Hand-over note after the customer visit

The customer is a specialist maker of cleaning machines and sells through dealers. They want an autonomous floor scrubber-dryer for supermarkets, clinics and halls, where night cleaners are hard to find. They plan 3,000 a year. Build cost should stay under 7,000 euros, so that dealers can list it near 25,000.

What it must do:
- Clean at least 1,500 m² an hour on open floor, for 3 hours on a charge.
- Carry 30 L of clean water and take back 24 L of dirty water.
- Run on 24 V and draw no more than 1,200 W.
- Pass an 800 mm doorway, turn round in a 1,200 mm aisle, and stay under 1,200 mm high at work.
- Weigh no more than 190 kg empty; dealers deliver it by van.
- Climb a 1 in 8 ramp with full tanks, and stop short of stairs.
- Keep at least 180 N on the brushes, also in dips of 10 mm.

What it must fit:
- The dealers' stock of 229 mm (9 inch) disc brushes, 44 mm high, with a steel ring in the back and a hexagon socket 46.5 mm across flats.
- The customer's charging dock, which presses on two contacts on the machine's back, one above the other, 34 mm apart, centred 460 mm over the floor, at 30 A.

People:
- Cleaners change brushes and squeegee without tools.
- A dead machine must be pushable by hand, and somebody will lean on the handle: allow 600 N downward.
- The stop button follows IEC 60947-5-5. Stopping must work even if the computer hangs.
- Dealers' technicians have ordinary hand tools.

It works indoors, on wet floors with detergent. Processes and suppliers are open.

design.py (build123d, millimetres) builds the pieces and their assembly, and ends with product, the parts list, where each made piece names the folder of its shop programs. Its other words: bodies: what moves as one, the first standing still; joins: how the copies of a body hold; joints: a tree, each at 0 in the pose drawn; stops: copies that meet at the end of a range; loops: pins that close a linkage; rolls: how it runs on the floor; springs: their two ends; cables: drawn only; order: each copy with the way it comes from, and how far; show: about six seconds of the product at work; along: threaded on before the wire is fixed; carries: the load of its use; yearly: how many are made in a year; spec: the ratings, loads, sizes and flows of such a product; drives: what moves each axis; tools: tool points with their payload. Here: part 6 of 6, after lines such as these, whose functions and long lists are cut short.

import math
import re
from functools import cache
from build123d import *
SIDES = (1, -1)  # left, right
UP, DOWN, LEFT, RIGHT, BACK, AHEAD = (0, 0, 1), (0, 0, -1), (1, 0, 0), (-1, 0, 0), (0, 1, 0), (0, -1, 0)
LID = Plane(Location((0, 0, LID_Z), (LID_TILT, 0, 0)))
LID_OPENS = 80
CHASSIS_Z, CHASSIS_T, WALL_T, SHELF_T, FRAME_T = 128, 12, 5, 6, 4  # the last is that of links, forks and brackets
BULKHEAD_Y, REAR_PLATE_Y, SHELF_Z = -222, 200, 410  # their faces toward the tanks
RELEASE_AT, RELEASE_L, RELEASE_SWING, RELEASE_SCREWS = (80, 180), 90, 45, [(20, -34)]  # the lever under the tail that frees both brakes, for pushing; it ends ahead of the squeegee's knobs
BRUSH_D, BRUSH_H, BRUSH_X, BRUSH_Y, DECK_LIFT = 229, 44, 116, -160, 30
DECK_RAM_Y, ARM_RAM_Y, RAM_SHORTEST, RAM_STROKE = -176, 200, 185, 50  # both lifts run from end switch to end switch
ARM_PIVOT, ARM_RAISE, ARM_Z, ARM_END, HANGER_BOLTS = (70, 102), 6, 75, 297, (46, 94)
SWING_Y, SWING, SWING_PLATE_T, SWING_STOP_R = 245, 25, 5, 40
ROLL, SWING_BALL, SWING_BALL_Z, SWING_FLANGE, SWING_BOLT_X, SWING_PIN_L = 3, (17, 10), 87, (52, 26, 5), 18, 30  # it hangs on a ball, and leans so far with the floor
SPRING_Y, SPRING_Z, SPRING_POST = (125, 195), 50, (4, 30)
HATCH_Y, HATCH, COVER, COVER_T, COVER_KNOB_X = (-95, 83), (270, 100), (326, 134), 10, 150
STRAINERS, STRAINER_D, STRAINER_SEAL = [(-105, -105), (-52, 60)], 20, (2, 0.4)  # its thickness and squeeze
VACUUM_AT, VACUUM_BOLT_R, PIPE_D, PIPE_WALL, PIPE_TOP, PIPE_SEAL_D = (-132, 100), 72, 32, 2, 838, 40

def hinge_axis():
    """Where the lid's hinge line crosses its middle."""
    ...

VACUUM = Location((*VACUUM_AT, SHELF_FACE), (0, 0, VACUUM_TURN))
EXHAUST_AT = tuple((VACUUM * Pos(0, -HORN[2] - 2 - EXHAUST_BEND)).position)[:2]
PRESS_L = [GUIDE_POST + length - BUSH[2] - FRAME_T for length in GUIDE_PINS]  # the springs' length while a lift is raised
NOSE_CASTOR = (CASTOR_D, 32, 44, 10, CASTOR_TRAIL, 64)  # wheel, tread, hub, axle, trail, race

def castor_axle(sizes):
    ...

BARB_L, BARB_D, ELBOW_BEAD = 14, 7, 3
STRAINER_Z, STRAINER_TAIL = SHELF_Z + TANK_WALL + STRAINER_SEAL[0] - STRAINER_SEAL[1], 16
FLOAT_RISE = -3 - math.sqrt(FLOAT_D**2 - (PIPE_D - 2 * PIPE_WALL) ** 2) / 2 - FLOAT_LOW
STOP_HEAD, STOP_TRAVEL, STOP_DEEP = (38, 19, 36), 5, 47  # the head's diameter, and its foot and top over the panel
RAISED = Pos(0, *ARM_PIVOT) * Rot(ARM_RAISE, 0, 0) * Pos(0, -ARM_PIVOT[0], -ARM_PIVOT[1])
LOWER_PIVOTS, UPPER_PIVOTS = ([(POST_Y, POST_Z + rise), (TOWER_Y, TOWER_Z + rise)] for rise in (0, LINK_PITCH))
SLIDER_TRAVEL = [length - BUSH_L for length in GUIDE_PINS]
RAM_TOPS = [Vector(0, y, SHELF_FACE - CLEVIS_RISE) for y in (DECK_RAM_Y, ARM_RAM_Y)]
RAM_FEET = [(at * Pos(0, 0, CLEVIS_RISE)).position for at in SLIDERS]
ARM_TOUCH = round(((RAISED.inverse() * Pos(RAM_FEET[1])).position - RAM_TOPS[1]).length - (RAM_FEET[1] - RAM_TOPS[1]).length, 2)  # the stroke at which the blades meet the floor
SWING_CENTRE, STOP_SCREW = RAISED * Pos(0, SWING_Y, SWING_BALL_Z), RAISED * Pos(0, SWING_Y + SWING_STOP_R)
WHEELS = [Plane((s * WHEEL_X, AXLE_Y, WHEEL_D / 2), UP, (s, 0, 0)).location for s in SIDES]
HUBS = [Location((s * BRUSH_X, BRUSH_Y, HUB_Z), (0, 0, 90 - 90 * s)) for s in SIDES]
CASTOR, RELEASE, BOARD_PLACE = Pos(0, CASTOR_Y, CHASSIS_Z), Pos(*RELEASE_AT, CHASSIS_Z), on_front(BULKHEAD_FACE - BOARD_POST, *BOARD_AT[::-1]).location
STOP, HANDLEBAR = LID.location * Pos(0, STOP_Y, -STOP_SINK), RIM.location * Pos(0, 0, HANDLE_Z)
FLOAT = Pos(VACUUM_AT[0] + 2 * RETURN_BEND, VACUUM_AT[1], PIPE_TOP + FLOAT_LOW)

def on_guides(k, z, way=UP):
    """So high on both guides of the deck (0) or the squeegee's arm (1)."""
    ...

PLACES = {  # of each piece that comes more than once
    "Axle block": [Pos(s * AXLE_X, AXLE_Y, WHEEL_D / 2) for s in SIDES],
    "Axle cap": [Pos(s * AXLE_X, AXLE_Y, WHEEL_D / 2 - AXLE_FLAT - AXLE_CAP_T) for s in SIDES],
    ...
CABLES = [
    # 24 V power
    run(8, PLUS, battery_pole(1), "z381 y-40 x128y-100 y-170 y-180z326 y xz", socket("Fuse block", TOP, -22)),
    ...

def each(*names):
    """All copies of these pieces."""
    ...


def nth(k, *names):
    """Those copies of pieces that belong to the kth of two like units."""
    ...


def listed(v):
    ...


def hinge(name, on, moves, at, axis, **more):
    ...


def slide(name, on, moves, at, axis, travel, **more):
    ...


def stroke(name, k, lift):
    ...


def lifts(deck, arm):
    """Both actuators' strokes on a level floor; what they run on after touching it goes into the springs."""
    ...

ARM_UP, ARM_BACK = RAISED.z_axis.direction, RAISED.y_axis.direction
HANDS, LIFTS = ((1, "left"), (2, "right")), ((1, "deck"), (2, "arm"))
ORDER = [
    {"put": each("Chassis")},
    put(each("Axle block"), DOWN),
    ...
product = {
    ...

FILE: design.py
    "joints": [
        *[hinge(f"{side} wheel", "frame", f"{side} wheel", WHEELS[k - 1].position, LEFT) for k, side in HANDS],
        hinge("castor swivel", "frame", "castor fork", CASTOR.position, UP),
        hinge("castor wheel", "castor fork", "castor wheel", CASTOR.position + castor_axle(NOSE_CASTOR), LEFT),
        *[hinge(f"{side} tail wheel", "frame", f"{side} tail wheel", PLACES["Tail wheel"][k - 1].position, LEFT) for k, side in HANDS],
        hinge("deck actuator", "frame", "deck housing", RAM_TOPS[0], LEFT),
        stroke("deck lift", 0, "deck"),  # the brushes touch at DECK_LIFT; the rest of the stroke loads the springs
        hinge("lower link", "frame", "lower link", (0, *LOWER_PIVOTS[0]), LEFT),
        hinge("upper link", "frame", "upper link", (0, *UPPER_PIVOTS[0]), LEFT),
        hinge("deck pivot", "lower link", "deck", (0, *LOWER_PIVOTS[1]), LEFT),
        slide("deck float", "deck", "deck slider", RAM_FEET[0], DOWN, SLIDER_TRAVEL[0], after={"deck lift": RAM_STROKE}),  # the brushes follow the floor 20 down and 18 up
        *[hinge(f"{side} brush", "deck", f"{side} brush", HUBS[k - 1].position, (0, 0, 2 * k - 3)) for k, side in HANDS],  # both turn inward
        hinge("arm actuator", "frame", "arm housing", RAM_TOPS[1], LEFT),
        stroke("squeegee lift", 1, "arm"),  # the blades touch at ARM_TOUCH
        hinge("arm pivot", "frame", "arm", (0, *ARM_PIVOT), LEFT),
        slide("squeegee float", "arm", "arm slider", RAM_FEET[1], -ARM_UP, SLIDER_TRAVEL[1], after={"squeegee lift": RAM_STROKE}),
        hinge("squeegee roll", "arm", "swing ball", SWING_CENTRE.position, ARM_BACK, range=[-ROLL, ROLL], holds_by="load"),
        hinge("squeegee swing", "swing ball", "squeegee", SWING_CENTRE.position, ARM_UP, range=[-SWING, SWING], after={"squeegee lift": ARM_TOUCH}),
        *[hinge(f"{side} roller", "squeegee", f"{side} roller", PLACES["Roller"][k - 1].position, LEFT) for k, side in HANDS],
        hinge("vacuum fan", "frame", "impeller", VACUUM.position, UP),
        slide("float", "frame", "float", FLOAT.position, UP, FLOAT_RISE, holds_by="load"),
        hinge("brake release", "frame", "release lever", RELEASE.position, DOWN, range=[0, RELEASE_SWING], holds_by=each("Release base", "Release lever")),
        hinge("lid", "frame", "lid", LID.from_local_coords(hinge_axis()), RIGHT, range=[0, LID_OPENS], holds_by=["Hinge base-1", "Hinge leaf-1"]),
        slide("stop button", "lid", "stop head", STOP.position, -LID.z_dir, STOP_TRAVEL, holds_by=["Stop body-1", "Stop head-1"]),
    ],
    "loops": [
        {"between": ["upper link", "deck"], "at": listed((0, *UPPER_PIVOTS[1])), "axis": list(LEFT)},
        *[{"between": [f"{lift} rod", f"{lift} slider"], "at": listed(RAM_FEET[k - 1]), "axis": list(LEFT)} for k, lift in LIFTS],
    ],
    "stops": [
        *[{"joint": "squeegee swing", "at": s * SWING, "between": ["Swing plate-1", "Squeegee arm-1"]} for s in SIDES],
        *[{"joint": "squeegee roll", "at": s * ROLL, "between": ["Swing plate-1", "Stop washer-2"]} for s in SIDES],
        *[{"joint": joint, "at": at, "between": [f"Slider bush-{2 * k - 1}", end]} for (k, lift), joint in zip(LIFTS, ("deck float", "squeegee float"))
          for at, end in ((0, f"{lift.title()} guide pin-1"), (SLIDER_TRAVEL[k - 1], f"Guide post-{2 * k - 1}"))],
        *[{"joint": "float", "at": at, "between": each("Float ball", "Float cage")} for at in (0, round(FLOAT_RISE, 2))],
        *[{"joint": "brake release", "at": at, "between": each("Release lever", "Release base")} for at in (0, RELEASE_SWING)],
        {"joint": "lid", "at": 0, "between": ["Lid-1", "Light ring-1"]},
        {"joint": "lid", "at": LID_OPENS, "between": ["Hinge leaf-1", "Top plate-1"]},
    ],
    "springs": [
        {"copy": "Centring spring-1", **{end: [body, listed((RAISED * Pos(0, y, SPRING_Z)).position)] for end, body, y in (("from", "arm", SPRING_Y[0] + SPRING_POST[0] / 2), ("to", "squeegee", SPRING_Y[1] - SPRING_POST[0] / 2))}},
        *[{"copy": f"{lift.title()} spring-{n}", "from": [lift, listed(at.position)], "to": [f"{lift} slider", listed((at * Pos(0, 0, PRESS_L[k - 1])).position)]} for k, lift in LIFTS for n, at in enumerate(on_guides(k - 1, 0), 1)],
    ],
    "rolls": {"along": list(AHEAD), "wheels": [["left wheel", "Tyre-1"], ["right wheel", "Tyre-2"], ["castor wheel", "Castor wheel-1"]]},
    "drives": [
        *[{"joint": f"{side} wheel", "by": nth(k, "Wheel stator", "Wheel rotor"), "rated": 10.5, "peak": 30, "speed": 810, "brake": True} for k, side in HANDS],  # 1.2 m/s; 8 degrees with full tanks ask 13 N m, for the length of a ramp
        *[{"joint": f"{side} brush", "by": nth(k, "Brush motor", "Brush shaft"), "rated": 4.5, "peak": 12, "speed": 1620} for k, side in HANDS],
        *[{"joint": joint, "by": nth(k, "Actuator housing", "Actuator rod"), "rated": 750, "peak": 750, "speed": 12, "brake": True} for k, joint in ((1, "deck lift"), (2, "squeegee lift"))],
        {"joint": "vacuum fan", "by": each("Vacuum motor", "Impeller"), "rated": 0.17, "peak": 0.5, "speed": 108000},
    ],
    "tools": [{"on": tank, "at": [0, y, 600], "payload_kg": litres} for tank, y, litres in zip(each("Clean tank", "Recovery tank"), HATCH_Y, (30, 24))],  # the payload is water
    "carries": [{"on": each("Clean tank"), "newtons": 295}, {"on": each("Recovery tank"), "newtons": 235}],  # 30 and 24 litres
    # Rails
    #   24 V, 80 A: battery (90 Ah, 100 A) -> fuse block. The key switch turns the battery's output on.
    #   24 V, 30 A: extension battery (30 Ah) -> battery, in parallel behind that output, on two leads of 6 mm2 with a fuse in each pack. By a 4 mm lead (CAN and wake line) the battery switches it in when their voltages match, and reports for both.
    #   Charging, 30 A: the strips and the socket each have two leads of 6 mm2, and feed in through a 40 A fuse and a diode, so that neither is live. A 4 mm lead from before the diode tells the board of a charger.
    #   Stop circuit: the stop button, the safety edges' pressure switch, the brake lever's switch, the socket's pilot switch and both drop sensors lie in both channels of the safety relay, on 4 and 5 mm leads.
    #     It watches the contactor's mirror contact, and cuts the wheel driver's torque enable and the SAFE rail without any software: nothing moves while the charger's plug is in.
    #     The contactor closes again only on a start from the screen.
    #   24 V drives, 60 A: fuse block -> contactor -> both drivers. The wheels' brakes fall on without power; the lever under the tail lifts them by hand.
    #     Wheel driver, 2 x 20 A peak: each hub motor with its encoder and spring brake, 7 mm cable through a chassis grommet. It gathers speed and reverses at 0.5 m/s2.
    #     Cleaning driver, 3 x 25 A: brush motors (6 A each, 7 mm, with a loop for the lift) and vacuum motor (17 A, 7 mm).
    #   24 V auxiliaries, 10 A: fuse block -> control board, 5 mm cable. From its plugs, by sheathed 4 mm leads: LED strip, safety relay's coils.
    #     Analogue inputs: charger's voltage, clean tank's level (0-10 V), both actuators' potentiometers. Digital: safety relay's state, recovery tank full.
    #     CAN: computer, both drivers and the battery, which reports its current and charge.
    #   24 V SAFE, 8 A: control board -> safety relay's contacts -> control board, 5 mm cable.
    #     H-bridges, 2.9 A: both lift actuators. Low-side switches: both pumps (1.3 A), valves, dosing pump, contactor's coil.
    #   12 V, 10 A: converter -> computer and router. From the computer: lidar, touchscreen, speaker, and by USB (5 V) six cameras.
    # Each cable is drawn as its sheath, without its cores, plugs and the ties that hold it to the frame; of the hose clamps only the drain hose's is drawn
    "cables": CABLES,
    "order": ORDER,
    "show": [
        {"light": True, "seconds": 0.3},
        {"move": lifts(DECK_LIFT, ARM_TOUCH), "seconds": 0.6},
        {"move": lifts(RAM_STROKE, RAM_STROKE), "seconds": 0.4},
        {"move": {"roll": 500, "left brush": 900, "right brush": 900, "vacuum fan": 3600, "squeegee swing": 14}, "seconds": 1.5, "steady": True},
        {"move": {"roll": 1000, "left brush": 1800, "right brush": 1800, "vacuum fan": 7200, "squeegee swing": 0}, "seconds": 1.5, "steady": True},
        {"move": lifts(DECK_LIFT, ARM_TOUCH), "seconds": 0.3},
        {"move": lifts(0, 0), "seconds": 0.5},
        {"move": {"lid": LID_OPENS}, "seconds": 1.2},
    ],
    "spec": {
        "size": [700, 810, 1070], "grams": 157000, "volts": 24, "watts": 1200, "run_hours": 3,
        "flows": [  # the stretches in solid pieces; the rest of each way runs in the hoses under "cables"
            {"of": "air", "in": [FLOAT.position.X, FLOAT.position.Y, PIPE_TOP - 45], "out": [*listed(EXHAUST_AT), CHASSIS_Z], "open": {"float": 0}, "shut": {"float": round(FLOAT_RISE, 2)}, "bore": 8},
            {"of": "water", "in": [*STRAINERS[0], SHELF_Z + 60], "out": [*STRAINERS[0], STRAINER_Z - STRAINER_TAIL - BARB_L + 2], "bore": 4},
        ],
    },
}
